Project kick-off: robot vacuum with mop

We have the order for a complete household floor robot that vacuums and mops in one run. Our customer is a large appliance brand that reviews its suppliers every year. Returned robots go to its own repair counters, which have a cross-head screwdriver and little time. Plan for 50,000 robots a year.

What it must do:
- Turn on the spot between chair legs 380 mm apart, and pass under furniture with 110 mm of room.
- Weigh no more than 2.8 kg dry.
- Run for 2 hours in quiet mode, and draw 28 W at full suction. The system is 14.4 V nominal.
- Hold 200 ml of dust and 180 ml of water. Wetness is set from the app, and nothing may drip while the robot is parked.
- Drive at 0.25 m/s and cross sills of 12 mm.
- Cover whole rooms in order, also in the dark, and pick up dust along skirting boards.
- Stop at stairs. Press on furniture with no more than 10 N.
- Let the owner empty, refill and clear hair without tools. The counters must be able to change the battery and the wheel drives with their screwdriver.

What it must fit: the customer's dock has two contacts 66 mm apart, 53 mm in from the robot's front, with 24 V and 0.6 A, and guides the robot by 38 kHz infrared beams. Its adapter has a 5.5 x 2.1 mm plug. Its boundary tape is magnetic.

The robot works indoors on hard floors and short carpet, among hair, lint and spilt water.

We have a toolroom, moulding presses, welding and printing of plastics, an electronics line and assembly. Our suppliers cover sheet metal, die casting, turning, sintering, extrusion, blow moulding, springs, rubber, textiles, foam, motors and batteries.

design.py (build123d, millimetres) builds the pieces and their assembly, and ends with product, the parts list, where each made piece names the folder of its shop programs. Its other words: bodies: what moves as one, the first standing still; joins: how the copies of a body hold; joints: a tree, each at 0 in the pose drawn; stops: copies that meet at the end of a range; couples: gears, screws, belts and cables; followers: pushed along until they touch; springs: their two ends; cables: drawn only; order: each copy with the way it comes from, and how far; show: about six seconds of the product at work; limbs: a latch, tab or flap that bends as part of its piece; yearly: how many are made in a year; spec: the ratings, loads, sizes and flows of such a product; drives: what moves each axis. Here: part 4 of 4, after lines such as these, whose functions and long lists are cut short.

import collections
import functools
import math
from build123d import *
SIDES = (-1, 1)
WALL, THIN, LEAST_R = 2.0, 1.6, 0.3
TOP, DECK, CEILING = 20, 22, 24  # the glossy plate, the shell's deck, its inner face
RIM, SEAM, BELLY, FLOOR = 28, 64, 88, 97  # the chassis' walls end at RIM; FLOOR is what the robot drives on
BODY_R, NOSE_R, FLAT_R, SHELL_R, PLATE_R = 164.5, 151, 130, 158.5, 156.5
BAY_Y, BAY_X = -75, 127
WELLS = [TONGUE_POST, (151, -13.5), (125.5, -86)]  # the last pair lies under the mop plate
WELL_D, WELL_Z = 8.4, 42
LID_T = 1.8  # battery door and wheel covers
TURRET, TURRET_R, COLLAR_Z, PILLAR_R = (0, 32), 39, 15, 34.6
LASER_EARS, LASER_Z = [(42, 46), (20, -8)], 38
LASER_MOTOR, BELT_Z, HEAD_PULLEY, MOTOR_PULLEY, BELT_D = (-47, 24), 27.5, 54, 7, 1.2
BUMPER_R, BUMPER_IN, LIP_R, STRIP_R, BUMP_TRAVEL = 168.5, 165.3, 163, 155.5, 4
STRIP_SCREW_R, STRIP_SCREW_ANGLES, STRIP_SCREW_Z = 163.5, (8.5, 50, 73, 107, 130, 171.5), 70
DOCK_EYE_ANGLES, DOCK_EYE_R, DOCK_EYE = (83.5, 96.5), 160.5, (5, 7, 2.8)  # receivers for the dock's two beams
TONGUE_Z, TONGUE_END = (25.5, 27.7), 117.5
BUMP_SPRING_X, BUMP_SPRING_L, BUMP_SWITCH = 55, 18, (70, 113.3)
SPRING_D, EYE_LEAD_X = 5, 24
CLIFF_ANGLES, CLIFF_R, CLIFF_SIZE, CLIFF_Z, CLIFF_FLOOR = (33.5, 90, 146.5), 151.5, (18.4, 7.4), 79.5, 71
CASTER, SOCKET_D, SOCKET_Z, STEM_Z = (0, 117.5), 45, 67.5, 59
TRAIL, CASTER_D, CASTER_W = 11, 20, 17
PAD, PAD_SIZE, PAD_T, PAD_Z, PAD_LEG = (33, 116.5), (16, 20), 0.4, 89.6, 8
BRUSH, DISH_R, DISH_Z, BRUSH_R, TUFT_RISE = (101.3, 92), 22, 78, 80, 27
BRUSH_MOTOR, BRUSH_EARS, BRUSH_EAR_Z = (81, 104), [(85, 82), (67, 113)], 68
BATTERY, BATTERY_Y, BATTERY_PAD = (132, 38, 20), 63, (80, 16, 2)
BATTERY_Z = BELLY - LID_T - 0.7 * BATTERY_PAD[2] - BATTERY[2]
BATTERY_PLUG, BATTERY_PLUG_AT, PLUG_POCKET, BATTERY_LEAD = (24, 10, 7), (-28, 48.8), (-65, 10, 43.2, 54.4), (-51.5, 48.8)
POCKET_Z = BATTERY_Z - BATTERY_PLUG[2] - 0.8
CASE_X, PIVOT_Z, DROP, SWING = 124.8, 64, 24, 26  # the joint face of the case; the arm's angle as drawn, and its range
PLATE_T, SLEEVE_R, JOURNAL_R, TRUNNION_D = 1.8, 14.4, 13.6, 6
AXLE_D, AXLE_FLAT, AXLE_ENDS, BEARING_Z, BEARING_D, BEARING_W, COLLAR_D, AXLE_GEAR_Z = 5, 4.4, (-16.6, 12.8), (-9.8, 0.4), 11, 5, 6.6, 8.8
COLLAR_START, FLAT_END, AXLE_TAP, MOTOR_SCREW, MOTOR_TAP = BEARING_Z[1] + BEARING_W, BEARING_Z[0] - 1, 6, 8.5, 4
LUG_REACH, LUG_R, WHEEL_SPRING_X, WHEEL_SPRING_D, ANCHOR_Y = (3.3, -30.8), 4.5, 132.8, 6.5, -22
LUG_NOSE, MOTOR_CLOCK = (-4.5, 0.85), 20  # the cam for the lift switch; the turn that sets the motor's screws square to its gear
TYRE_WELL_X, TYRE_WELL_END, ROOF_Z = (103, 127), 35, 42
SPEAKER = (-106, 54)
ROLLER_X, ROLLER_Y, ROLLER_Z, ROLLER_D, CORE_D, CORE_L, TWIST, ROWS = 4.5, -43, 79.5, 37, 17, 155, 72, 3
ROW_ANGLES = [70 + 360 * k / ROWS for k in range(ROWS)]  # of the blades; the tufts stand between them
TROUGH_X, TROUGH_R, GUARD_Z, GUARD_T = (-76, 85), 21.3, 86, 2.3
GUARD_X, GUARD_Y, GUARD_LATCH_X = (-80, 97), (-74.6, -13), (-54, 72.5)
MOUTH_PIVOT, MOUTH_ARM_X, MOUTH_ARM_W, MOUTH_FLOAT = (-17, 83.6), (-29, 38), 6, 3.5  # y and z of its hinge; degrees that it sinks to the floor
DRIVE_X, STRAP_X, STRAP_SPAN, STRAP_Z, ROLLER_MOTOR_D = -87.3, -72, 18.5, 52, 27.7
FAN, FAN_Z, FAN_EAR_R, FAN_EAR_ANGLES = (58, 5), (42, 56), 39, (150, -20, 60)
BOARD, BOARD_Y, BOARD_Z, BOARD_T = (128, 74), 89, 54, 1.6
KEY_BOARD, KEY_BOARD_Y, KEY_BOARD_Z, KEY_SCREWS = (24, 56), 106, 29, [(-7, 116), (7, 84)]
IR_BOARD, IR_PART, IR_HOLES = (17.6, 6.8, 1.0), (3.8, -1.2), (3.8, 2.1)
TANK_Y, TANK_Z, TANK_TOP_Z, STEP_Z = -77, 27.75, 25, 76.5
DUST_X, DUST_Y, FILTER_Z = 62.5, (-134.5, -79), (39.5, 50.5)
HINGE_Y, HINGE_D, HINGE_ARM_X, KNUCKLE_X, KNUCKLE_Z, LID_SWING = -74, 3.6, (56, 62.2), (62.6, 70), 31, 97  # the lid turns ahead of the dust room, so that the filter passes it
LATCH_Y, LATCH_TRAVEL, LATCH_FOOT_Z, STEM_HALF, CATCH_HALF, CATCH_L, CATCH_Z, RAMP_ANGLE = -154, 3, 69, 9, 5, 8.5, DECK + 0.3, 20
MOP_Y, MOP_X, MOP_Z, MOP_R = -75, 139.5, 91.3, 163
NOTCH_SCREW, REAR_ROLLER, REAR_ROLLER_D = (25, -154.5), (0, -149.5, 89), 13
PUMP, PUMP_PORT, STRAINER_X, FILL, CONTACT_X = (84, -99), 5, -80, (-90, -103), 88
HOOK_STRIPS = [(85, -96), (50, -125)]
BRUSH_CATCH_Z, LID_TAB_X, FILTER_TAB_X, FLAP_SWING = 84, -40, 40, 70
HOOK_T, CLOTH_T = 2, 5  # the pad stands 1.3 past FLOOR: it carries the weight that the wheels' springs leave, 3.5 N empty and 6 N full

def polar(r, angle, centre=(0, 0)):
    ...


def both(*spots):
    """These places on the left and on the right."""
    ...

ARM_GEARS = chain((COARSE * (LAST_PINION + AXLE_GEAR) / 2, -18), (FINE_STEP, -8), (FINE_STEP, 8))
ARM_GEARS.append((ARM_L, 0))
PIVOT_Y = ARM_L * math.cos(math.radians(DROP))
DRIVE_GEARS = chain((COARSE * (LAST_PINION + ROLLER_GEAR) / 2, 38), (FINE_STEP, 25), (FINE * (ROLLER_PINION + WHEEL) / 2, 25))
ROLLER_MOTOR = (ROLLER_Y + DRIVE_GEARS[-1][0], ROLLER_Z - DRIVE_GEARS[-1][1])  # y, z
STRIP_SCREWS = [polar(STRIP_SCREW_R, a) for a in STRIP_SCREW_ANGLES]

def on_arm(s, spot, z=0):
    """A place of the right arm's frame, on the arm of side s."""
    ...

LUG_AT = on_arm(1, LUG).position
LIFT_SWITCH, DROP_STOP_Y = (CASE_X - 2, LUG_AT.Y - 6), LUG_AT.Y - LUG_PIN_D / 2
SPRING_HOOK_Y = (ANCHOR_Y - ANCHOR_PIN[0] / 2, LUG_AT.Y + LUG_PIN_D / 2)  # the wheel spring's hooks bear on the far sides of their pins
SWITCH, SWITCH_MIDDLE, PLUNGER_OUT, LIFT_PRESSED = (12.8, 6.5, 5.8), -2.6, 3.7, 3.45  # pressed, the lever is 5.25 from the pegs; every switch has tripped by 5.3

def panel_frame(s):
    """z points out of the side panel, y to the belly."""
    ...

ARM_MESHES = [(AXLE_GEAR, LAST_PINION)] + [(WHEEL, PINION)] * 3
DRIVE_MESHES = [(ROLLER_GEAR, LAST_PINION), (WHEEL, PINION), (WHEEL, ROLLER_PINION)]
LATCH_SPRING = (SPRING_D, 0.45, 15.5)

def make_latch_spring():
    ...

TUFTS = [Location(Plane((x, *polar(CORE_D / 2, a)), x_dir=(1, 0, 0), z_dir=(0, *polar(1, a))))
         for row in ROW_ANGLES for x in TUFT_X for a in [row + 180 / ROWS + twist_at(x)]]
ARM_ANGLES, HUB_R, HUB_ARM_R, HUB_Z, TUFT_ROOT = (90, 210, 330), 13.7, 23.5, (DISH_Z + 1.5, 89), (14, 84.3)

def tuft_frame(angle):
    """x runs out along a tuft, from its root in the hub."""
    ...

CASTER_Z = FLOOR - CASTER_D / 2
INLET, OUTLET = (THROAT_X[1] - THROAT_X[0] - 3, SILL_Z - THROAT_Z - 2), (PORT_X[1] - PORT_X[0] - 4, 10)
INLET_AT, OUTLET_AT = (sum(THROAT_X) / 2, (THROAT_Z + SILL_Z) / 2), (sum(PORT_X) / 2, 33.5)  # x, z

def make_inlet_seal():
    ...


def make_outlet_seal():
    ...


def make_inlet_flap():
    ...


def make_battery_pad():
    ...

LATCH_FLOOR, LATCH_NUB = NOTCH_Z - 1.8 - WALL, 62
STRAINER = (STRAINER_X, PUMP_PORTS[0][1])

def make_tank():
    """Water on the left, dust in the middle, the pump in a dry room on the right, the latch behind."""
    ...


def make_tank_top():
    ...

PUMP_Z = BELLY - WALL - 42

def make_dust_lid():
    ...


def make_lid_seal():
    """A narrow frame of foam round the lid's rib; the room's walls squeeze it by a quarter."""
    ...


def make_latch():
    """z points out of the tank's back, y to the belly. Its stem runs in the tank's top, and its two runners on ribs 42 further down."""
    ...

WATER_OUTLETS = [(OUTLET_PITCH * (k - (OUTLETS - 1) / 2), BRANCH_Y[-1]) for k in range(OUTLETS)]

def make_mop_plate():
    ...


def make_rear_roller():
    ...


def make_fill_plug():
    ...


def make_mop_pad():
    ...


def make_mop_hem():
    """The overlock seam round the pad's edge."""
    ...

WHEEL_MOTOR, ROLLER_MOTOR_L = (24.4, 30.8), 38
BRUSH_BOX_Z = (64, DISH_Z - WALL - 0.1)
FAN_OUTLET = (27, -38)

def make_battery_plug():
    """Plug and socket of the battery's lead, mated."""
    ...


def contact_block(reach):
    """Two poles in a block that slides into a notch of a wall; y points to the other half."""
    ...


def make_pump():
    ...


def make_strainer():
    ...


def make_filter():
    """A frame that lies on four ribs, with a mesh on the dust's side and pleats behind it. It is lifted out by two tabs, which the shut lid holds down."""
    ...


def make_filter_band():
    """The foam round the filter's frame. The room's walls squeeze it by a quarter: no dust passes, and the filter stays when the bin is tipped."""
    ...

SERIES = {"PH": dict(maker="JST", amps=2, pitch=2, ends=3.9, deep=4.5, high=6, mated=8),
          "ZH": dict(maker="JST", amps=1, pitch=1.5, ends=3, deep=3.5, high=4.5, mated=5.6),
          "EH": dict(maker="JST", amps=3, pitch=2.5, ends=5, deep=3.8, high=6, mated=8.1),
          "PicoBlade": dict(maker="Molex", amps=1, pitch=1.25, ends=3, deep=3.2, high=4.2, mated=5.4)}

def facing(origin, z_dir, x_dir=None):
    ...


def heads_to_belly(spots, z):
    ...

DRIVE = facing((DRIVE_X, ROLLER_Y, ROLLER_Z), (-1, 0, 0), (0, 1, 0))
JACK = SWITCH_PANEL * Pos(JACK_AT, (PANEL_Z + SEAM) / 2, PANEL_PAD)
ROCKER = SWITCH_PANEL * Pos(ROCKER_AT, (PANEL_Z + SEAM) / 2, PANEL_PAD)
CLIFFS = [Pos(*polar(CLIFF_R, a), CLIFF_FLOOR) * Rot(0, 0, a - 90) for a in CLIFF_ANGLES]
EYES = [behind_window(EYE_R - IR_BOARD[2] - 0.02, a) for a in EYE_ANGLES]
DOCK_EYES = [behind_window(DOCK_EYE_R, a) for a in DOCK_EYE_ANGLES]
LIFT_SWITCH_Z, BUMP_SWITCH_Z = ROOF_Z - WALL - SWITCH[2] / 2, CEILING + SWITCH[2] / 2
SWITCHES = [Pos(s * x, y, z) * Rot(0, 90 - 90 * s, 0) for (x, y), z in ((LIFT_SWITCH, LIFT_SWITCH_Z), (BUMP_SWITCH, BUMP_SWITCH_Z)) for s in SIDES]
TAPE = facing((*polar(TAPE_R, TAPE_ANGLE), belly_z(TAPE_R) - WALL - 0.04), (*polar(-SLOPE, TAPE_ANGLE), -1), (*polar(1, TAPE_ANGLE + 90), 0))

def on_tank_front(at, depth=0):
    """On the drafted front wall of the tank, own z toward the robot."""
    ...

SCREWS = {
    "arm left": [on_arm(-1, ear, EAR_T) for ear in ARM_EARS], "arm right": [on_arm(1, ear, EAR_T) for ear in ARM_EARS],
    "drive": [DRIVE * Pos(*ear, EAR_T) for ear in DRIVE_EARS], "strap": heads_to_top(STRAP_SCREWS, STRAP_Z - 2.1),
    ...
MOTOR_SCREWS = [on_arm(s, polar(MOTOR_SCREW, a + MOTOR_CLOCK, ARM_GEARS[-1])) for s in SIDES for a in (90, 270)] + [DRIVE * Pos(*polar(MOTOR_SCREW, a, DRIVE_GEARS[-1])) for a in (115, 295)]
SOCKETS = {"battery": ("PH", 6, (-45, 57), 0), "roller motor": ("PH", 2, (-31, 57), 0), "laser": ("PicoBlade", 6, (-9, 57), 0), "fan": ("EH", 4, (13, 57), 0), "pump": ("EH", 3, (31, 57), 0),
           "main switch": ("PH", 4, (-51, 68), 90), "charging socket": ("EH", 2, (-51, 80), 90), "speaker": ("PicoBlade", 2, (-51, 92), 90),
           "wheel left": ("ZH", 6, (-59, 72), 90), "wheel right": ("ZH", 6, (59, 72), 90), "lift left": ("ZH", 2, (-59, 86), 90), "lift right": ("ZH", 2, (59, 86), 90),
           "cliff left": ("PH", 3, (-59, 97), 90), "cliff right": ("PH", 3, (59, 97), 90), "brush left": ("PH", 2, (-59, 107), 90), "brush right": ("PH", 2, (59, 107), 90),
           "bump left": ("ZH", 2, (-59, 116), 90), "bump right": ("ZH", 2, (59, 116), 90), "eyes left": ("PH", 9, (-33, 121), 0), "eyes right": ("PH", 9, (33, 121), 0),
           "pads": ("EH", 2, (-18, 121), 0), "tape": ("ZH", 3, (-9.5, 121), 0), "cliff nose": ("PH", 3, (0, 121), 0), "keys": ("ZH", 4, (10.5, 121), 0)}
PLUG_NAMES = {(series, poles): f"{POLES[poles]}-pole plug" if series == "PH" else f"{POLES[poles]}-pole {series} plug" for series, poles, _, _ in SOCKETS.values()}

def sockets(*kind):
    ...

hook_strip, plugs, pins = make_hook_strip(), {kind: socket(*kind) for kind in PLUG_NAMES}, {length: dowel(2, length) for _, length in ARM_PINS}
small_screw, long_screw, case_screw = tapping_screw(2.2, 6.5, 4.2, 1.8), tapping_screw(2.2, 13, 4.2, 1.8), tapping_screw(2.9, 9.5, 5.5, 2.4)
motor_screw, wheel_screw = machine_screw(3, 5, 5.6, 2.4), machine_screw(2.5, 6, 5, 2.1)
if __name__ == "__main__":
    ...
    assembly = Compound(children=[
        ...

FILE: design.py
        Pos(*BATTERY_PLUG_AT, POCKET_Z) * make_battery_plug(),  # Battery plug-1
        Pos(0, BATTERY_Y, BELLY - LID_T - BATTERY_PAD[2]) * make_battery_pad(),  # Battery pad-1
        Pos(CONTACT_X, BAY_Y - 0.7, RIM + 0.1) * Rot(0, 0, 180) * contact_block(1.14),  # Spring contacts-1
        Location() * make_tank(),  # Tank-1
        Location() * make_tank_top(),  # Tank top-1
        Location() * make_mop_plate(),  # Mop plate-1
        Location() * make_dust_lid(),  # Dust lid-1
        Pos(0, 0, TANK_Z) * make_lid_seal(),  # Lid seal-1
        Pos(0, 0, FILTER_Z[0]) * make_filter(),  # Filter-1
        Pos(0, 0, FILTER_Z[0]) * make_filter_band(),  # Filter band-1
        facing((0, LATCH_Y, 0), (0, -1, 0), (1, 0, 0)) * make_latch(),  # Latch-1
        Pos(0, LATCH_Y, LATCH_FLOOR - LATCH_SPRING[2]) * make_latch_spring(),  # Latch spring-1
        Pos(*PUMP) * make_pump(),  # Pump-1
        Pos(*STRAINER, BELLY - WALL) * make_strainer(),  # Strainer-1
        Pos(*FILL, TANK_TOP_Z) * make_fill_plug(),  # Fill plug-1
        Pos(CONTACT_X, TANK_Y, RIM + 0.1) * contact_block(0.2),  # Tank contacts-1
        on_tank_front(INLET_AT) * make_inlet_seal(),  # Inlet seal-1
        on_tank_front(OUTLET_AT) * make_outlet_seal(),  # Outlet seal-1
        on_tank_front(INLET_AT, WALL + 0.52) * make_inlet_flap(),  # Inlet flap-1
        facing(REAR_ROLLER, (1, 0, 0)) * make_rear_roller(),  # Rear roller-1
        *[Pos(*spot, MOP_Z) * hook_strip for spot in both(*HOOK_STRIPS)],  # Hook strip
        Pos(0, 0, MOP_Z + HOOK_T) * make_mop_pad(),  # Mop pad-1
        Pos(0, 0, MOP_Z + HOOK_T / 2) * make_mop_hem(),  # Mop hem-1
        *[place * small_screw for places in SCREWS.values() for place in places],  # Small screw
        *[place * long_screw for place in heads_to_belly(STRIP_SCREWS, STRIP_SCREW_Z)],  # Strip screw
        *[place * case_screw for place in heads_to_belly(both(*WELLS), WELL_Z)],  # Case screw
        *[place * motor_screw for place in MOTOR_SCREWS],  # Motor screw
    ])


# ---------------------------------------------------------------- the product

BLACK, GLOSS, SMOKE, TEAL, GREY, WHITE = "#1d1d1f plastic", "#0c1018 plastic", "#22282b plastic", "#00b4cc plastic", "#8c8f90 plastic", "#eeeae0 plastic"
POM, NYLON = "acetal (POM)", "PA6-GF30"
MADE = {
    ("ABS", BLACK): ["Chassis", "Battery door", "Wheel cover left", "Wheel cover right", "Top shell", "Turret hood", "Side panel", "Switch panel", "Bumper", "Bumper strip",
                     "Mouth frame", "Motor strap", "Duct", "Duct lid", "Cliff holder"],
    ("ABS", SMOKE): ["Tank", "Tank top", "Mop plate"], ("PC", SMOKE): ["Dust lid"], ("ABS", TEAL): ["Guard", "Brush hub", "Latch"], ("ABS", "#f2c200 plastic"): ["Roller core"],
    ("PC", GLOSS): ["Top plate", "Bumper window"], ("PC", "#4a4448 plastic"): ["Cliff window"],
    (NYLON, BLACK): ["Arm plate left", "Arm plate right", "Arm cover left", "Arm cover right", "Wheel hub", "Drive plate", "Drive cover", "Drive plug", "Idle plug"],
    (POM, WHITE): ["Step gear", "Last step gear", "Axle gear", "Roller gear", "Wheel pinion", "Roller pinion", "Bearing block"], (POM, BLACK): ["Caster fork", "Caster roller", "Rear roller"],
    ("TPE", GREY): ["Tyre"], ("rubber EPDM", "black rubber"): ["Buffer", "Squeegee"], ("rubber EPDM", "#c9c6c4 plastic"): ["Blade"], ("silicone", "black rubber"): ["Fill plug"],
    ("rubber", "black rubber"): ["Inlet flap"], ("foam", "#3a3a3a plastic"): ["Fan seal", "Inlet seal", "Outlet seal", "Lid seal", "Exhaust foam", "Battery pad"], ("felt", GREY): ["Felt washer"],
    ("fabric", "#3fb0e8 plastic"): ["Mop pad"], ("stainless steel 304", "stainless steel"): ["Wheel spring", "Bumper spring", "Key spring", "Latch spring"],
    ("free-cutting steel 11SMnPb30", "zinc steel"): ["Axle"], ("cold-heading steel C10C", "zinc steel"): ["Caster stem"], ("brass C260", "nickel"): ["Charging pad"],
    ("FR4", "green plastic"): ["Main board", "Key board", "Infrared board"]}
pieces = {name: {"folder": name.lower().replace(" ", "_"), "material": material, "finish": finish} for (material, finish), names in MADE.items() for name in names}
pieces["Axle"]["threads"] = [{"male": False, "d": 2.5, "pitch": 0.45, "from": [0, 0, AXLE_ENDS[0]], "to": [0, 0, AXLE_ENDS[0] + AXLE_TAP]}]
pieces["Charging pad"]["set"] = True


def unit(name, grams, finish, material="steel", **more):
    return {"bought": name, "grams": grams, "finish": finish, "material": material, **more}


def face_threads(across):
    return [{"male": False, "d": 3, "pitch": 0.5, "from": [*polar(MOTOR_SCREW, across + a), 0], "to": [*polar(MOTOR_SCREW, across + a), -MOTOR_TAP]} for a in (0, 180)]


WHEEL_UNIT, ROLLER_UNIT = "DC motor 370, 12 V 4 W 4300 rpm, with knurled shaft and Hall encoder", "DC motor 385, 14.4 V 10 W 11000 rpm, with knurled shaft"
BRUSH_UNIT, FAN_UNIT = "DC gear motor for side brush, 12 V 1 W 160 rpm, ", "brushless motor with blower and driver, 14.4 V 18 W 15000 rpm"
LASER_UNIT, SWITCH_UNIT = "laser distance sensor 5 V 2 W with belt motor", "microswitch D2F-01L 30 V 0.1 A with hinge lever"
DRIVE_BEARING_UNIT, FILTER_UNIT = "sealed ball bearing 6700-2RS, 10 x 15 x 4", "HEPA filter 122 x 53 x 11 with mesh screen, foam band and pull tabs"
pieces.update({
    "Wheel motor": unit(WHEEL_UNIT, 38, "zinc steel", threads=face_threads(90)), "Wheel rotor": unit(WHEEL_UNIT, 20, "copper"),
    "Roller motor": unit(ROLLER_UNIT, 48, "zinc steel", threads=face_threads(115)), "Roller rotor": unit(ROLLER_UNIT, 27, "copper"),
    **{f"Brush motor {hand}": unit(BRUSH_UNIT + hand, 38, "#55585c plastic", "ABS") for hand in ("left", "right")},
    **{f"Brush shaft {hand}": unit(BRUSH_UNIT + hand, 2, WHITE, POM) for hand in ("left", "right")},
    "Fan housing": unit(FAN_UNIT, 85, WHITE, "ABS"), "Fan impeller": unit(FAN_UNIT, 40, GREY, "ABS"),
    "Laser base": unit(LASER_UNIT, 95, BLACK, "ABS"), "Laser head": unit(LASER_UNIT, 52, "#1496d8 plastic", "ABS"), "Laser pulley": unit(LASER_UNIT, 2, "#1496d8 plastic", POM),
    "Laser belt": unit("elastic drive belt 1.2 x 1.2", 0.4, "black rubber", "rubber"),
    "Microswitch": unit(SWITCH_UNIT, 0.8, BLACK, "PA6"), "Plunger": unit(SWITCH_UNIT, 0.1, WHITE, POM),
    "Battery": unit("Li-ion battery pack 14.4 V 3000 mAh, 4 x 18650, with protection board and thermistor", 195, "#1f6fd0 plastic", "PVC"),
    "Battery plug": unit("Micro-Fit 3-pole plug and socket, 5 A", 2, BLACK, "PA6"),
    "Drive inner ring": unit(DRIVE_BEARING_UNIT, 0.8, "steel"), "Drive outer ring": unit(DRIVE_BEARING_UNIT, 1.1, "steel"),
    "Tape sensor": unit("Hall switch module 3.3 V 3 mA", 0.3, "green plastic", "FR4"), "Dock receiver": unit("infrared receiver TSOP38238, 38 kHz, 3.3 V 0.5 mA", 0.3, BLACK, "PC"),
    "Speaker": unit("speaker 23 mm 8 ohm 1 W", 5, BLACK), "Pump": unit("diaphragm pump 5 V 0.6 W, 40 ml/min, with spring-loaded delivery valve 2 kPa", 24, WHITE, "ABS"),
    "Strainer": unit("water strainer with 3.5 spigot", 0.4, WHITE, "ABS"), "Filter": unit(FILTER_UNIT, 16, WHITE, "PP"), "Filter band": unit(FILTER_UNIT, 0.3, BLACK, "foam"),
    "Spring contacts": unit("2-pole spring contact block 2 A, pins sprung over 2 mm", 1.5, "brass", "PA6"), "Tank contacts": unit("2-pole contact plate block 2 A", 1.5, "brass", "PA6"),
    "Tuft": unit("nylon bristle tuft 70 mm", 0.6, "#a9a6a0 plastic", "PA6", flexible=True), "Roller tuft": unit("nylon bristle tuft 12 mm", 0.04, BLACK, "PA6", flexible=True),
    "Hook strip": unit("self-adhesive hook tape 70 x 12 x 2", 0.4, BLACK, "fabric"), "Mop hem": unit("polyester overlock thread", 2, "#d8e4f6 plastic", "fabric"),
    **{name: unit(f"{SERIES[series]['maker']} {series} {n}-pole socket with plug, {SERIES[series]['amps']} A", round(0.075 * SERIES[series]["pitch"] * n, 2), WHITE, "PA6")
       for (series, n), name in PLUG_NAMES.items()},
    **{name: {"bought": size} for name, size in {
        "Rocker switch": "SWITCH rocker", "Charging socket": "JACK 5.5x2.1", "Stem clip": "DIN6799 3.2", "Caster pin": "ISO2338 3x26", "Long pin": "ISO2338 2x16", "Drive pin": "ISO2338 2x14",
        "Pin": "ISO2338 2x12", "Mouth pin": "ISO2338 2x12", "Spring pin": "ISO2338 2x8", "Inner ring": "BEARING 685", "Outer ring": "BEARING 685",
        "Idle inner ring": "BEARING 684", "Idle outer ring": "BEARING 684", "Wheel screw": "ISO7045 M2.5x6", "Motor screw": "ISO7045 M3x5",
        "Small screw": "TAPPING 2.2x6.5", "Strip screw": "TAPPING 2.2x13", "Case screw": "TAPPING 2.9x9.5"}.items()},
    "Socket nut": unit("panel nut M8 x 1", 0.8, "zinc steel", threads=[{"male": False, "d": 8, "pitch": 1, "from": [0, 0, 0], "to": [0, 0, 2]}])})


def copies(name, *numbers):
    return [f"{name}-{n}" for n in numbers]


def one(*names):
    return [f"{name}-1" for name in names]


def screws(*jobs):
    every = [job for job, places in SCREWS.items() for _ in places]
    return [f"Small screw-{n}" for n, job in enumerate(every, 1) if job in jobs]


def put(names, way=None, travel=40, **more):
    return {"put": [names] if isinstance(names, str) else names, **({"from": list(way), "travel": travel} if way else {}), **more}


def hinge(name, on, at, axis, **more):
    return {"name": name, "type": "hinge", "on": on, "moves": name, "at": list(at), "axis": list(axis), **more}


def slide(name, on, at, axis, travel, **more):
    return {"name": name, "type": "slide", "on": on, "moves": name, "at": list(at), "axis": list(axis), "range": travel, **more}


X, Y, BELLY_SIDE, TOP_SIDE, LEFT, REAR = (1, 0, 0), (0, 1, 0), (0, 0, 1), (0, 0, -1), (-1, 0, 0), (0, -1, 0)
PLUGS = [f"{name}-{k + 1}" for kind, name in PLUG_NAMES.items() for k in range(len(sockets(*kind)))]
bodies, joints, couples, joins, stops, springs, followers, drives, wheel_steps = {"frame": ["Chassis-1"]}, [], [], [], [], [], [], [], []

for n, (s, hand) in enumerate(zip(SIDES, ("left", "right")), 1):
    plate, cover, out, inward = f"Arm plate {hand}-1", f"Arm cover {hand}-1", (s, 0, 0), (-s, 0, 0)
    arm, wheel, brush = f"{hand} arm", f"{hand} wheel", f"{hand} brush"
    pins_, rings, tufts = [f"Long pin-{n}", f"Pin-{2 * n - 1}", f"Pin-{2 * n}"], (2 * n - 1, 2 * n), copies("Tuft", *range(3 * n - 2, 3 * n + 1))
    train = [(wheel, f"Axle gear-{n}"), (f"{hand} gear 3", f"Last step gear-{n}"), (f"{hand} gear 2", f"Step gear-{2 * n}"), (f"{hand} gear 1", f"Step gear-{2 * n - 1}"), (f"{hand} rotor", f"Wheel pinion-{n}")]
    bodies.update({name: [copy] for name, copy in train})
    bodies[wheel] += [f"Axle-{n}", f"Wheel hub-{n}", f"Tyre-{n}", f"Wheel screw-{n}", *copies("Inner ring", *rings)]
    bodies[f"{hand} rotor"].append(f"Wheel rotor-{n}")
    bodies[arm] = [plate, cover, f"Wheel motor-{n}", *pins_, *copies("Outer ring", *rings), *copies("Motor screw", *rings), *screws(f"arm {hand}")]
    bodies[brush] = [f"Brush shaft {hand}-1", f"Brush hub-{n}", *tufts]
    bodies[f"{hand} lift switch"], bodies[f"{hand} bump switch"] = [f"Plunger-{n}"], [f"Plunger-{n + 2}"]
    joints += [hinge(arm, "frame", (s * CASE_X, PIVOT_Y, PIVOT_Z), X, range=[0, SWING]),
               *(hinge(name, arm, on_arm(s, centre).position, X) for (name, _), centre in zip(train, ARM_GEARS)),
               hinge(brush, "frame", (s * BRUSH[0], BRUSH[1], DISH_Z), (0, 0, s)),
               slide(f"{hand} lift switch", "frame", SWITCHES[n - 1].position, Y, [-0.2, LIFT_PRESSED]), slide(f"{hand} bump switch", "frame", SWITCHES[n + 1].position, Y, [-3.6, 0])]
    couples += [{"follows": b, "drive": a, "ratio": -driven / driver, "between": [copy_b, copy_a]} for (a, copy_a), (b, copy_b), (driven, driver) in zip(train, train[1:], ARM_MESHES)]
    joins += [[f"Wheel pinion-{n}", f"Wheel rotor-{n}", "press"], [f"Axle gear-{n}", f"Axle-{n}", "press"], [f"Tyre-{n}", f"Wheel hub-{n}", "overmould"], [f"Brush hub-{n}", f"Brush shaft {hand}-1", "snap"],
              *([pin, plate, "press"] for pin in pins_), *([f"Outer ring-{k}", plate, "press"] for k in rings), *([f"Inner ring-{k}", f"Axle-{n}", "press"] for k in rings),
              *([copy, f"Brush hub-{n}", "glue"] for copy in tufts), [f"Microswitch-{n}", "Chassis-1", "snap"], [f"Microswitch-{n + 2}", "Top shell-1", "snap"],
              [f"Spring pin-{n}", "Chassis-1", "snap"], [f"Felt washer-{n}", "Chassis-1", "glue"],
              [f"Wheel screw-{n}", f"Axle-{n}", "glue"], *([f"Motor screw-{k}", f"Wheel motor-{n}", "glue"] for k in rings),  # thread lock
              [f"Charging pad-{n}", "Chassis-1", "stake"]]
    stops += [{"joint": arm, "at": 0, "between": [plate, "Chassis-1"]}, {"joint": arm, "at": SWING, "between": [cover, "Chassis-1"]}]
    springs += [{"copy": f"Wheel spring-{n}", "from": ["frame", [s * WHEEL_SPRING_X, SPRING_HOOK_Y[0], LUG_AT.Z]], "to": [arm, [s * WHEEL_SPRING_X, SPRING_HOOK_Y[1], LUG_AT.Z]]},
                {"copy": f"Bumper spring-{n}", "from": ["bumper", [s * BUMP_SPRING_X, TONGUE_END, sum(TONGUE_Z) / 2]], "to": ["frame", [s * BUMP_SPRING_X, TONGUE_END - BUMP_SPRING_L, sum(TONGUE_Z) / 2]]}]
    followers += [{"joint": f"{hand} lift switch", "between": [f"Plunger-{n}", plate], "toward": 1}, {"joint": f"{hand} bump switch", "between": [f"Plunger-{n + 2}", "Bumper-1"], "toward": 1}]
    drives += [{"joint": wheel, "by": [f"Wheel motor-{n}", f"Wheel rotor-{n}"], "rated": 0.12, "peak": 0.45, "speed": 480, "brake": False},
               {"joint": brush, "by": [f"Brush motor {hand}-1", f"Brush shaft {hand}-1"], "rated": 0.03, "peak": 0.08, "speed": 960, "brake": False}]
    wheel_steps += [
        {"group": f"{hand} axle", "steps": [put(f"Axle-{n}"), put([f"Inner ring-{rings[1]}", f"Outer ring-{rings[1]}"], inward)]},  # pressed up to the collar, with the anvil on the axle's end
        {"group": f"{hand} tyre", "steps": [put(f"Wheel hub-{n}"), put(f"Tyre-{n}", in_place="poured")]},  # injected round the hub in a second mould
        {"group": f"{hand} motor", "steps": [put([f"Wheel motor-{n}", f"Wheel rotor-{n}"])]},
        {"group": f"{hand} module", "steps": [
            put(plate), put(pins_, out), put(f"@{hand} axle", out, 50),  # by a sleeve on its bearing's outer ring
            put([f"Inner ring-{rings[0]}", f"Outer ring-{rings[0]}"], inward),  # by a ram that bears on both rings; the anvil backs the axle and the boss
            put(f"@{hand} motor", inward, 50), put(copies("Motor screw", *rings), out), *(put(copy, out) for _, copy in train[::-1]),
            put(cover, out), put(screws(f"arm {hand}"), out), put(f"@{hand} tyre", inward, 50), put(f"Wheel screw-{n}", inward)]},
        put(f"@{hand} module", BELLY_SIDE, 90), put(f"Wheel cover {hand}-1", BELLY_SIDE), put(screws(f"cover {hand}"), BELLY_SIDE),
        put([f"Microswitch-{n}", f"Plunger-{n}"], TOP_SIDE), put(f"Spring pin-{n}", TOP_SIDE),
        put(f"Wheel spring-{n}", TOP_SIDE)]  # stretched, and hooked over its two pins

roller_train = [("roller", "Roller gear-1"), ("roller gear 2", "Last step gear-3"), ("roller gear 1", "Step gear-5"), ("roller rotor", "Roller pinion-1")]
blades, roller_tufts = copies("Blade", 1, 2, 3), copies("Roller tuft", *range(1, len(TUFTS) + 1))
eye_boards, dock_eyes, mouth_pins = copies("Infrared board", 4, 5, 6, 7), copies("Dock receiver", 1, 2), copies("Mouth pin", 1, 2)
bodies.update({
    "roller": one("Roller gear", "Roller core", "Drive plug", "Idle plug", "Drive inner ring", "Idle inner ring") + blades + roller_tufts, "mouth": one("Mouth frame", "Squeegee"),
    "roller gear 2": ["Last step gear-3"], "roller gear 1": ["Step gear-5"], "roller rotor": one("Roller pinion", "Roller rotor"),
    "caster": one("Caster fork", "Caster stem", "Stem clip", "Caster pin"), "caster roller": one("Caster roller"), "fan": one("Fan impeller"), "laser": one("Laser head"), "laser motor": one("Laser pulley"),
    "bumper": one("Bumper", "Bumper window", "Buffer", "Bumper strip") + eye_boards + dock_eyes + copies("Strip screw", *range(1, 7)),
    "tank": one("Tank", "Tank top", "Mop plate", "Pump", "Strainer", "Fill plug", "Tank contacts", "Inlet seal", "Outlet seal", "Inlet flap", "Latch spring") + ["Pin-5"] + copies("Hook strip", 1, 2, 3, 4) + screws("mop plate"),
    "latch": one("Latch"), "dust lid": one("Dust lid", "Lid seal"), "filter": one("Filter", "Filter band"), "rear roller": one("Rear roller"), "mop": one("Mop pad", "Mop hem")})
joints += [
    *(hinge(name, "frame", (DRIVE * Pos(*centre)).position, X) for (name, _), centre in zip(roller_train, DRIVE_GEARS)),
    hinge("caster", "frame", (*CASTER, SOCKET_Z), BELLY_SIDE), hinge("caster roller", "caster", (0, CASTER[1] - TRAIL, CASTER_Z), X),
    hinge("fan", "frame", (*FAN, FAN_Z[1]), TOP_SIDE), hinge("laser", "frame", (*TURRET, LASER_Z), BELLY_SIDE), hinge("laser motor", "frame", (*LASER_MOTOR, LASER_Z), BELLY_SIDE),
    slide("bumper", "frame", (0, BUMPER_R, TONGUE_Z[0]), REAR, [0, BUMP_TRAVEL]),  # struck on one side, it also rocks about the other side's post
    slide("tank", "frame", (0, TANK_Y, TANK_Z), REAR, [0, 110], comes_out=True, after={"latch": LATCH_TRAVEL}, holds_by=one("Latch", "Top shell"),
          lifted=True),
    slide("latch", "tank", (0, LATCH_Y, 45), BELLY_SIDE, [0, LATCH_TRAVEL]),
    hinge("dust lid", "tank", (0, HINGE_Y, TANK_Z), X, range=[0, LID_SWING], after={"latch": LATCH_TRAVEL, "tank": 110}, holds_by=one("Dust lid", "Tank top"),
          lifted=True),
    slide("filter", "tank", (0, sum(DUST_Y) / 2, FILTER_Z[0]), TOP_SIDE, [0, 30], comes_out=True, after={"latch": LATCH_TRAVEL, "tank": 110, "dust lid": LID_SWING},
          holds_by=one("Filter band", "Tank"), lifted=True),
    hinge("mouth", "frame", (ROLLER_X, *MOUTH_PIVOT), LEFT, range=[0, MOUTH_FLOAT]),
    hinge("rear roller", "tank", REAR_ROLLER, X),
    slide("mop", "tank", (0, -110, FLOOR), BELLY_SIDE, [0, 30], loose=True)]  # its loop back clings to the hook tape, and it is peeled off
limbs = [{"name": "inlet flap", "of": "Inlet flap-1", "box": [[-INLET[0] / 2 - 4, -INLET[1] / 2 - 4, -1], [INLET[0] / 2 + 4, INLET[1] / 2 + 0.5, 1.5]],
          "at": list((on_tank_front(INLET_AT, WALL + 0.27) * Pos(0, INLET[1] / 2 + 0.5)).position), "axis": list(X), "range": [0, FLAP_SWING]}]  # the air lifts it
couples += [{"follows": b, "drive": a, "ratio": -driven / driver, "between": [copy_b, copy_a]} for (a, copy_a), (b, copy_b), (driven, driver) in zip(roller_train, roller_train[1:], DRIVE_MESHES)]
couples.append({"follows": "laser motor", "drive": "laser", "between": one("Laser pulley", "Laser head"), "belt": "Laser belt-1"})
stops += [{"joint": "bumper", "at": at, "between": one("Bumper", "Top shell")} for at in (0, BUMP_TRAVEL)]
stops += [{"joint": "latch", "at": 0, "between": one("Latch", "Tank top")}, {"joint": "latch", "at": LATCH_TRAVEL, "between": one("Latch", "Tank")}]
stops += [{"joint": "mouth", "at": 0, "between": one("Mouth frame", "Chassis")}, {"joint": "mouth", "at": MOUTH_FLOAT, "between": one("Mouth frame", "Guard")}]
springs.append({"copy": "Latch spring-1", "from": ["tank", [0, LATCH_Y, LATCH_FLOOR]], "to": ["latch", [0, LATCH_Y, LATCH_FLOOR - LATCH_SPRING[2]]]})
drives += [{"joint": "roller", "by": one("Roller motor", "Roller rotor"), "rated": 0.045, "peak": 0.14, "speed": 7200, "brake": False},
           {"joint": "fan", "by": one("Fan housing", "Fan impeller"), "rated": 0.007, "peak": 0.015, "speed": 90000, "brake": False},
           {"joint": "laser", "by": one("Laser base", "Laser pulley"), "rated": 0.004, "peak": 0.015, "speed": 1800, "brake": False}]

for how, pairs in {
        "glue": [("Top plate", "Top shell"), ("Side panel", "Top shell"), ("Switch panel", "Top shell"), ("Bumper window", "Bumper"), ("Buffer", "Bumper"), ("Squeegee", "Mouth frame"),
                 ("Drive plug", "Roller core"), ("Idle plug", "Roller core"), ("Fan seal", "Fan housing"), ("Exhaust foam", "Chassis"), ("Speaker", "Chassis"), ("Tape sensor", "Chassis"), ("Spring contacts", "Chassis"),
                 ("Tank contacts", "Tank"), ("Inlet seal", "Tank"), ("Outlet seal", "Tank"), ("Lid seal", "Dust lid"), ("Battery pad", "Battery door"),
                 ("Pump", "Tank"), ("Strainer", "Tank"),  # sealant round their spigots
                 ("Inlet flap", "Tank")],  # along its top edge only
        "weld": [("Duct lid", "Duct"), ("Tank top", "Tank"), ("Mop plate", "Tank")],
        "press": [("Caster stem", "Caster fork"), ("Roller pinion", "Roller rotor"),
                  ("Drive inner ring", "Roller gear"), ("Drive outer ring", "Drive plate"), ("Idle inner ring", "Idle plug"), ("Idle outer ring", "Bearing block")],
        "snap": [("Guard", "Chassis"), ("Caster pin", "Caster fork"), ("Rocker switch", "Switch panel"), ("Fill plug", "Tank top")], "sew": [("Mop hem", "Mop pad")]}.items():
    joins += [[*one(*pair), how] for pair in pairs]
joins += [*([copy, "Roller core-1", "glue"] for copy in blades), *([copy, "Roller core-1", "press"] for copy in roller_tufts),
          *([f"Motor screw-{k}", "Roller motor-1", "glue"] for k in (5, 6)),  # thread lock
          *([f"Cliff holder-{k}", "Chassis-1", "snap"] for k in (1, 2, 3)), *([f"Cliff window-{k}", f"Cliff holder-{(k + 1) // 2}", "glue"] for k in range(1, 7)),
          *([copy, "Bumper-1", "glue"] for copy in eye_boards + dock_eyes), *([pin, "Guard-1", "snap"] for pin in mouth_pins),
          *([f"Hook strip-{k}", "Mop plate-1", "glue"] for k in (1, 2, 3, 4)), *([f"Drive pin-{k}", "Drive plate-1", "press"] for k in (1, 2)), ["Pin-5", "Mop plate-1", "snap"],
          *([plug, "Main board-1", "solder"] for plug in PLUGS)]

PANEL_OUT = tuple(panel_frame(-1).z_dir)
robot_steps = [
    put("Chassis-1"), put(copies("Charging pad", 1, 2), BELLY_SIDE), put(copies("Infrared board", 1, 2, 3), BELLY_SIDE),
    *(step for n in (1, 2, 3) for step in ({"group": f"cliff cap {n}", "steps": [put(f"Cliff holder-{n}"), put(copies("Cliff window", 2 * n - 1, 2 * n), BELLY_SIDE)]}, put(f"@cliff cap {n}", BELLY_SIDE))),
    {"group": "caster", "steps": [put("Caster fork-1"), put("Caster stem-1", BELLY_SIDE),
                                  {"group": "caster wheel", "steps": [put("Caster roller-1"), put("Caster pin-1", X)]}, put("@caster wheel", BELLY_SIDE)]},
    put("@caster", BELLY_SIDE, 50), put("Stem clip-1", path=[[-8, 0, 0], [0, 0, -45]]),
    put(one("Brush motor left", "Brush shaft left"), TOP_SIDE, 70), put(one("Brush motor right", "Brush shaft right"), TOP_SIDE, 70), put(screws("brush motors"), TOP_SIDE, 60),
    {"group": "roller drive", "steps": [
        put("Drive plate-1"), put(copies("Drive pin", 1, 2), LEFT), put(one("Drive inner ring", "Drive outer ring"), X), put(one("Roller motor", "Roller rotor"), X), put(copies("Motor screw", 5, 6), LEFT),
        *(put(copy, LEFT) for _, copy in roller_train), put("Drive cover-1", LEFT), put(screws("drive"), LEFT)]},
    put("@roller drive", TOP_SIDE, 80), put("Motor strap-1", TOP_SIDE), put(screws("strap"), TOP_SIDE), *wheel_steps,
    {"group": "fan", "steps": [put(one("Fan housing", "Fan impeller")), put("Fan seal-1", TOP_SIDE)]}, put("Exhaust foam-1", TOP_SIDE), put("@fan", TOP_SIDE, 60), put(screws("fan"), TOP_SIDE),
    {"group": "duct", "steps": [put("Duct-1"), put("Duct lid-1", TOP_SIDE)]}, put("@duct", TOP_SIDE), put(screws("duct"), TOP_SIDE), put(one("Speaker", "Spring contacts", "Tape sensor"), TOP_SIDE, 70),
    {"group": "board", "steps": [put("Main board-1"), put(PLUGS, TOP_SIDE)]}, put("@board", TOP_SIDE), put(screws("board"), TOP_SIDE),
    {"group": "laser", "steps": [put(one("Laser base", "Laser head", "Laser pulley")), put("Laser belt-1", in_place="wound")]},  # stretched over its pulleys
    put("@laser", TOP_SIDE), put(screws("laser"), TOP_SIDE),
    {"group": "top", "steps": [
        put("Top shell-1"), put("Top plate-1", TOP_SIDE), put("Turret hood-1", TOP_SIDE), put(screws("hood"), BELLY_SIDE, 60), put("Key spring-1", BELLY_SIDE, 50), put("Key board-1", BELLY_SIDE, 50), put(screws("key board"), BELLY_SIDE, 50),
        {"group": "switch panel", "steps": [put("Switch panel-1"), put(one("Rocker switch", "Charging socket"), PANEL_OUT), put("Socket nut-1", [-v for v in PANEL_OUT])]},
        put("@switch panel", BELLY_SIDE), put("Side panel-1", BELLY_SIDE), put(["Microswitch-3", "Plunger-3"], BELLY_SIDE, 50), put(["Microswitch-4", "Plunger-4"], BELLY_SIDE, 50),
        {"group": "bumper", "steps": [put("Bumper-1"), put("Bumper window-1", BELLY_SIDE), put("Buffer-1", BELLY_SIDE), put(eye_boards, REAR, 170),
                                      *(put(copy, (*polar(-1, a), 0), 170) for copy, a in zip(dock_eyes, DOCK_EYE_ANGLES)), put(copies("Bumper spring", 1, 2), REAR, 130)]},
        put("@bumper", BELLY_SIDE, 60)]},
    put("@top", TOP_SIDE, 80),  # held 100 above its place, it has its leads plugged in first
    put(copies("Case screw", *range(1, 7)), BELLY_SIDE, 70), put("Bumper strip-1", BELLY_SIDE), put(copies("Strip screw", *range(1, 7)), BELLY_SIDE),
    put("Battery plug-1", BELLY_SIDE), put("Battery-1", BELLY_SIDE), {"group": "door", "steps": [put("Battery door-1"), put("Battery pad-1", TOP_SIDE)]},
    put("@door", turn={"at": [0, 37, BELLY - LID_T], "axis": [1, 0, 0], "angle": 20}, path=[[0, 6, 2], [0, 0, 40]]), put(screws("door"), BELLY_SIDE),
    {"group": "roller", "steps": [
        put("Roller core-1"), *(put(roller_tufts[k:k + 2], Plane(TUFTS[k]).z_dir, 20) for k in range(0, len(TUFTS), 2)),
        *(put(copy, (0, *polar(1, a))) for copy, a in zip(blades, ROW_ANGLES)), put("Drive plug-1", LEFT), put("Idle plug-1", X),
        {"group": "idle bearing", "steps": [put("Bearing block-1"), put(one("Idle inner ring", "Idle outer ring"), LEFT)]}, put("@idle bearing", X)]},
    put("@roller", turn={"at": [-80, ROLLER_Y, ROLLER_Z], "axis": [0, -1, 0], "angle": 5}, path=[[5.5, 0, 0.48], [0, 0, 50]]),
    {"group": "guard", "steps": [put("Guard-1"), {"group": "mouth", "steps": [put("Mouth frame-1"), put("Squeegee-1", BELLY_SIDE)]}, put("@mouth", TOP_SIDE), put(mouth_pins, TOP_SIDE)]},
    put("@guard", turn={"at": [0, GUARD_Y[0], GUARD_Z], "axis": [1, 0, 0], "angle": 8}, path=[[0, 1.6, 0.1], [0, 0, 40]]), put(copies("Felt washer", 1, 2), BELLY_SIDE),
    *(step for n in (1, 2) for step in ({"group": f"brush {n}", "steps": [put(f"Brush hub-{n}"), *(put(f"Tuft-{3 * n - 2 + k}", (tuft_frame(a) * Pos(1, 0, 0)).position - tuft_frame(a).position) for k, a in enumerate(ARM_ANGLES))]},
                                        put(f"@brush {n}", BELLY_SIDE, 60)))]
order = [
    put("Tank-1"), put(one("Pump", "Strainer", "Tank contacts", "Latch spring", "Inlet flap"), TOP_SIDE, 70), put("Latch-1", TOP_SIDE, 50),
    put(one("Filter", "Filter band"), TOP_SIDE),
    {"group": "tank top", "steps": [put("Tank top-1"), put("Dust lid-1", turn={"at": [0, DUST_Y[0] - 0.6, TANK_TOP_Z + 1.2], "axis": list(X), "angle": 8}, path=[[0, 8, 1.1], [0, 0, 30]]),
                                    put("Lid seal-1", BELLY_SIDE)]},
    put("@tank top", TOP_SIDE),
    put("Fill plug-1", TOP_SIDE), put("Mop plate-1", BELLY_SIDE), put(screws("mop plate"), BELLY_SIDE), put(one("Inlet seal", "Outlet seal"), Y),
    {"group": "rear wheel", "steps": [put("Rear roller-1"), put("Pin-5", X)]}, put("@rear wheel", BELLY_SIDE), put(copies("Hook strip", 1, 2, 3, 4), BELLY_SIDE),
    {"group": "mop", "steps": [put("Mop pad-1"), put("Mop hem-1", in_place="threaded")]},  # sewn round its edge
    put("@mop", BELLY_SIDE),
    {"group": "robot", "steps": robot_steps}, put("@robot", Y, 110, aside={"Latch-1": [0, 0, LATCH_TRAVEL]})]

# Electrics
# Rails: 24 V 0.6 A from the dock's pads or the side socket feeds an LT3652HV charger, which needs no controller: 0.5 A up to 16.6 V, a trickle into a flat pack,
#   a timer, and the pack's thermistor. It charges ahead of the main switch.
#   14.4 V 4 A from the pack, through the fuse and the main switch, which cuts every drive.
#   5 V 1.2 A from a step-down converter, which stops under 12 V: laser, pump, amplifier. 3.3 V 0.5 A from a regulator: controller, mapping module, gyroscope, sensors, key.
# The pack holds 43 Wh. At full suction the robot takes 28 W, for 81 minutes. The two hours are those of the quiet mode, 16.5 W:
#   fan 6, roller 3, wheels 2.5, brushes 1, laser 2, boards and pump 2.
# Each lead has its own keyed plug on the main board, which fits no socket of another pin-out, and is named after it. Those of the top and the laser lie in loops, so that these can be held 100 above their places:
#   wheel left, wheel right: motor on a DRV8870 bridge limited to 0.65 A, two Hall signals on timer inputs; six wires.
#   roller motor (0.7 A, cut off at 2 A), brush left, brush right (0.1 A, cut off at 0.2 A): an AO3400A and a shunt on an analogue input each; two wires.
#   pump: 0.12 A on an AO3400A, through the tank's contacts, in bursts that give 1 to 3 ml/min; two wires, and an empty pole that keys the plug.
#   fan: 14.4 V 1.2 A to its own driver, speed command that holds it at 17.5 W, and tachometer; four wires.
#   laser: 5 V 0.35 A, serial data to the mapping module, its belt motor on an AO3400A; six wires.
#   lift left, lift right, bump left, bump right: microswitches on digital inputs; two wires.
#   cliff left, cliff nose, cliff right: an emitter on the pulsed switch; three wires.
#   eyes left, eyes right: two more such pairs, and a 38 kHz receiver for the dock's beams on a digital input; three wires each.
#   tape: 3.3 V to the Hall switch that finds boundary tape, and its digital input; three wires.
#   keys: touch key on a digital input, and the Wi-Fi lamp; four wires. speaker: PAM8302 amplifier; two wires.
#   battery, main switch: two contacts a pole, and the pack's thermistor; the pack unplugs under its door. charging socket, pads: a diode each to the charger.
POWER, MOTOR, SIGNAL = 1.2, 1.1, 0.8  # wires, over their insulation
COLOURS = ("red plastic", "black plastic", "#e8e8e8 plastic", "#f2c200 plastic", "#1f6fd0 plastic", "#2e9e48 plastic")
PLUG_Z = {series: BOARD_Z - BOARD_T - size["mated"] for series, size in SERIES.items()}


def harness(d, colours, *marks, row=X, poles=None):
    """A round bundle of wires through marks (x, y, z), (x, y, z, direction) or (x, y, z, direction, body). At a plug they start in a row, each as far along it as poles says."""
    spots, count = [Vector(*mark[:3]) for mark in marks], len(colours)
    ring = sorted(polar(0.51 * d / math.sin(math.pi / count), 360 * (k + 0.1) / count) for k in range(count)) if count > 1 else [(0, 0)]
    wires, across, before = [{"d": d, "finish": colour, "through": []} for colour in colours], Vector(row), Vector(marks[0][3])
    for k, mark in enumerate(marks):
        heading = (Vector(mark[3]) if len(mark) > 3 else (spots[k + 1] - spots[k]).normalized() + (spots[k] - spots[k - 1]).normalized()).normalized()
        if before.cross(heading).length > 0.01:
            across = across.rotate(Axis((0, 0, 0), before.cross(heading)), before.get_angle(heading))
        before = heading
        for n, (wire, (u, v)) in enumerate(zip(wires, ring)):
            at = spots[k] + (across * poles[n] if poles and not k else across * u + heading.cross(across) * v)
            wire["through"].append([mark[4] if len(mark) > 4 else "frame", [round(c, 2) for c in at], [round(c, 2) for c in heading]])
    return wires


def lead(name, d, *way, s=1, only=None, end=None):
    """The wires from a plug of the main board, or from some of its poles; with s, the way is that of the right side, and end is a last mark where it really lies."""
    series, count, (x, y), angle = SOCKETS[name]
    used = only or range(count)
    marks = [(s * x, y, z, *([(s * rest[0][0], *rest[0][1:]), *rest[1:]] if rest else [])) for x, y, z, *rest in way] + ([end] if end else [])
    return harness(d, [COLOURS[k % len(COLOURS)] for k in used], (x, y, PLUG_Z[series], TOP_SIDE), *marks, row=(*polar(1, angle), 0),
                   poles=[(k - (count - 1) / 2) * SERIES[series]["pitch"] for k in used])


def board_holes(place, body="frame"):
    """Where three wires enter an infrared board from behind."""
    return *(place * Pos(*IR_HOLES)).position, tuple(Plane(place).z_dir), body


def eye_leads(s, hand):
    """Three leads of three wires: in a loop over the main board, through the notch in the nose, and on to two eyes and a dock receiver."""
    outer, inner = EYES[::s][:2]
    dock = DOCK_EYES[s < 0]
    ends = [([(*polar(156.5, 72), 45, (*polar(1, -18), 0.5), "bumper"), (*polar(156.5, 64), 53, (*polar(1, -26), 0.3), "bumper")], board_holes(outer, "bumper")),
            ([(*polar(155.5, 79.5), 47, BELLY_SIDE, "bumper")], board_holes(inner, "bumper")),
            ([], (*(dock * Pos(0, -DOCK_EYE[1] / 2 - 3, 1.1)).position, BELLY_SIDE, "bumper"))]
    for k, (way, end) in enumerate(ends):
        z = (1 - k) * 1.9
        yield lead(f"eyes {hand}", SIGNAL, (34, 110, 38.5 + z, REAR), (34, 79, 38.5 + z, REAR), (27, 72, 36 + z, LEFT), (20, 79, 33 + z, Y), (20, 128, 33 + z, Y), (EYE_LEAD_X, NOSE_R - 1, 35 + z, Y), *way,
                   s=s, only=range(3 * k, 3 * k + 3), end=end)


ENCODER = (on_arm(1, ARM_GEARS[-1], -PLATE_T - WHEEL_MOTOR[1] - 3.6) * Rot(0, 0, MOTOR_CLOCK) * Pos(9, -4)).position
leads = [
    lead("battery", POWER, (-50.5, 51, 35), (-56, 45.5, PLUG_Z["PH"], BELLY_SIDE), (-53.5, BATTERY_LEAD[1] - 0.5, POCKET_Z - 3, (0.3, 0.1, 1)), (BATTERY_PLUG_AT[0] - BATTERY_PLUG[0] / 2, BATTERY_LEAD[1], POCKET_Z + 3.2, X)),
    harness(POWER, COLOURS[:3], (BATTERY_PLUG_AT[0] + BATTERY_PLUG[0] / 2, BATTERY_LEAD[1], POCKET_Z + 2.7, X), (-5, BATTERY_LEAD[1] - 1, POCKET_Z + 2.7, X), (4, BATTERY_LEAD[1] + 1, BATTERY_Z + 1.6, BELLY_SIDE), row=Y),
    lead("main switch", POWER, (-58, 61, 33), (-68, 30, 31), (-72, -20, 31), (-90, -46, 34), (-112, -49, 46), (*(ROCKER * Pos(0, 0, -17.1)).position, PANEL_OUT)),
    lead("charging socket", MOTOR, (-57, 68, 29), (-65, 30, 28), (-68, -24, 28), (-86, -54, 32), (-108, -64, 47), (*(JACK * Pos(0, 0, -13)).position, PANEL_OUT)),
    lead("roller motor", MOTOR, (-31, 52, 39.6, REAR), (-29, 36, 46), (-29, 16, 55), (DRIVE_X + WALL + ROLLER_MOTOR_L, ROLLER_MOTOR[0] + 9, ROLLER_MOTOR[1], LEFT)),
    lead("laser", SIGNAL, (-10, 52.5, 40.2, REAR), (-17, 43, 48), (-19, 14, 50, REAR), (-9, 4, 50, X), (2, 14, 50, Y), (3.5, 40, 44, Y), (-3, 46.5, 40.6, LEFT), (-9, 40.5, 40.2, REAR)),
    lead("fan", MOTOR, (13, 52, 39.6, REAR), (13, 38, 47), (15, 18, 63), (27, 6, 70.5), (FAN[0] - 17.5, FAN[1], FAN_Z[1] + 14.8, X)),
    lead("pump", MOTOR, (38, 58, 32), (62, 50, 29), (86, 22, 30), (CONTACT_X, -30, 31), (CONTACT_X, BAY_Y + 4.8, RIM + 3.6, REAR), only=(0, 1)),
    harness(MOTOR, COLOURS[:2], (CONTACT_X, TANK_Y - 5.5, RIM + 3.6, REAR, "tank"), (PUMP[0] + 5, PUMP[1], PUMP_Z, BELLY_SIDE, "tank")),
    lead("speaker", SIGNAL, (-62, 88, 32), (-84, 70, 29), (SPEAKER[0] + 9, SPEAKER[1], ROOF_Z - WALL - 3.6, BELLY_SIDE)),
    lead("keys", SIGNAL, (11, 114, 40, REAR), (11, 80, 41, REAR), (0, 71, 41, LEFT), (-11, 80, 41, Y), (-11, 108, 39, Y), (-5.5, 114, 38, X), (0, 108, 37, REAR), (0, KEY_BOARD_Y - 6, KEY_BOARD_Z + BOARD_T, TOP_SIDE)),
    lead("cliff nose", SIGNAL, (0, 127, 39.5, Y), (2, 141, 48), (IR_HOLES[0], CLIFF_R + 0.5, 62), end=board_holes(CLIFFS[1])),
    lead("tape", SIGNAL, (-10.5, 127, 39.5, Y), (-22, 139, 46), (-35, 138, 60), (*(TAPE * Pos(3, 0, 1)).position, BELLY_SIDE)),
    lead("pads", MOTOR, (-20.5, 126, 40, Y), (-26, 131.5, 48, BELLY_SIDE), (-PAD[0], PAD[1] + 8.5, BELLY - WALL - PAD_T, BELLY_SIDE), only=(0,)),
    lead("pads", MOTOR, (-17, 126, 40, Y), (-10, 132, 51), (20, 133, 58), (PAD[0], PAD[1] + 8.5, BELLY - WALL - PAD_T, BELLY_SIDE), only=(1,))]
for s, hand in zip(SIDES, ("left", "right")):
    leads += [
        lead(f"wheel {hand}", SIGNAL, (67, 67, 34), (81, 57, 32), (88.5, PIVOT_Y - 2, ROOF_Z - 1, BELLY_SIDE), (*ENCODER, (0, 0.4, 0.9), f"{hand} arm"), s=s),
        lead(f"lift {hand}", SIGNAL, (66, 78, 31), (84, 46, 29), (100, 37, 35), (LIFT_SWITCH[0] - 9, LIFT_SWITCH[1] - 3.2, LIFT_SWITCH_Z, X), s=s),
        lead(f"cliff {hand}", SIGNAL, (68, 92, 36), (100, 84, 44), (124, 83, 58), s=s, end=board_holes(CLIFFS[1 - s])),
        lead(f"brush {hand}", MOTOR, (68.5, 105.5, 31.5, X), (BRUSH_MOTOR[0] - 4.5, BRUSH_MOTOR[1], BRUSH_BOX_Z[0] - 25, BELLY_SIDE), s=s),
        lead(f"bump {hand}", SIGNAL, (53, 114, 40, LEFT), (43, 103, 41, REAR), (43, 68, 41, REAR), (43, 64, 37, TOP_SIDE), (43, 68, 33, Y), (43, 101, 33, Y), (55, 111, 35, X),
             (BUMP_SWITCH[0] - 7, BUMP_SWITCH[1] - 1.5, CEILING + SWITCH[2], TOP_SIDE), s=s),
        *eye_leads(s, hand)]
cables = [wire for wires in leads for wire in wires]

product = {
    "name": "Robot vacuum with mop", "yearly": 50000,
    "pieces": pieces, "bodies": bodies, "joins": joins, "joints": joints, "stops": stops, "couples": couples, "followers": followers,
    "springs": springs, "limbs": limbs, "drives": drives, "order": order, "cables": cables,
    "show": [{"move": {"left arm": SWING, "right arm": SWING, "mouth": 2, "inlet flap": FLAP_SWING}, "seconds": 0.8},
             {"move": {"left wheel": 180, "right wheel": 180, "left brush": 480, "right brush": 480, "roller": 720, "fan": 720, "laser": 720, "caster roller": 630, "rear roller": 970}, "seconds": 2.4, "steady": True},
             {"move": {"bumper": BUMP_TRAVEL}, "seconds": 0.3},
             {"move": {"bumper": 0, "left wheel": 120, "right wheel": 240, "caster": 90, "left brush": 720, "right brush": 720, "roller": 1080, "laser": 1080}, "seconds": 1},
             {"move": {"left arm": 0, "right arm": 0, "mouth": 0, "latch": LATCH_TRAVEL, "caster": 0, "inlet flap": 0}, "seconds": 0.6}, {"move": {"tank": 55}, "seconds": 0.7}, {"move": {"tank": 0}, "seconds": 0.6}, {"move": {"latch": 0}, "seconds": 0.2}],
    "spec": {"grams": 2500, "volts": 14.4, "watts": 28, "run_hours": 2,
             "flows": [{"of": "air", "in": [INLET_AT[0], BAY_Y + 6, INLET_AT[1]], "out": [FAN[0] + FAN_OUTLET[0], FAN[1] + FAN_OUTLET[1] + 3, sum(FAN_Z) / 2], "open": {"inlet flap": FLAP_SWING}},
                       {"of": "water", "in": [STRAINER[0], STRAINER[1] - 10, BELLY - 10], "out": [*WATER_OUTLETS[0], MOP_Z - 0.5]}]}}
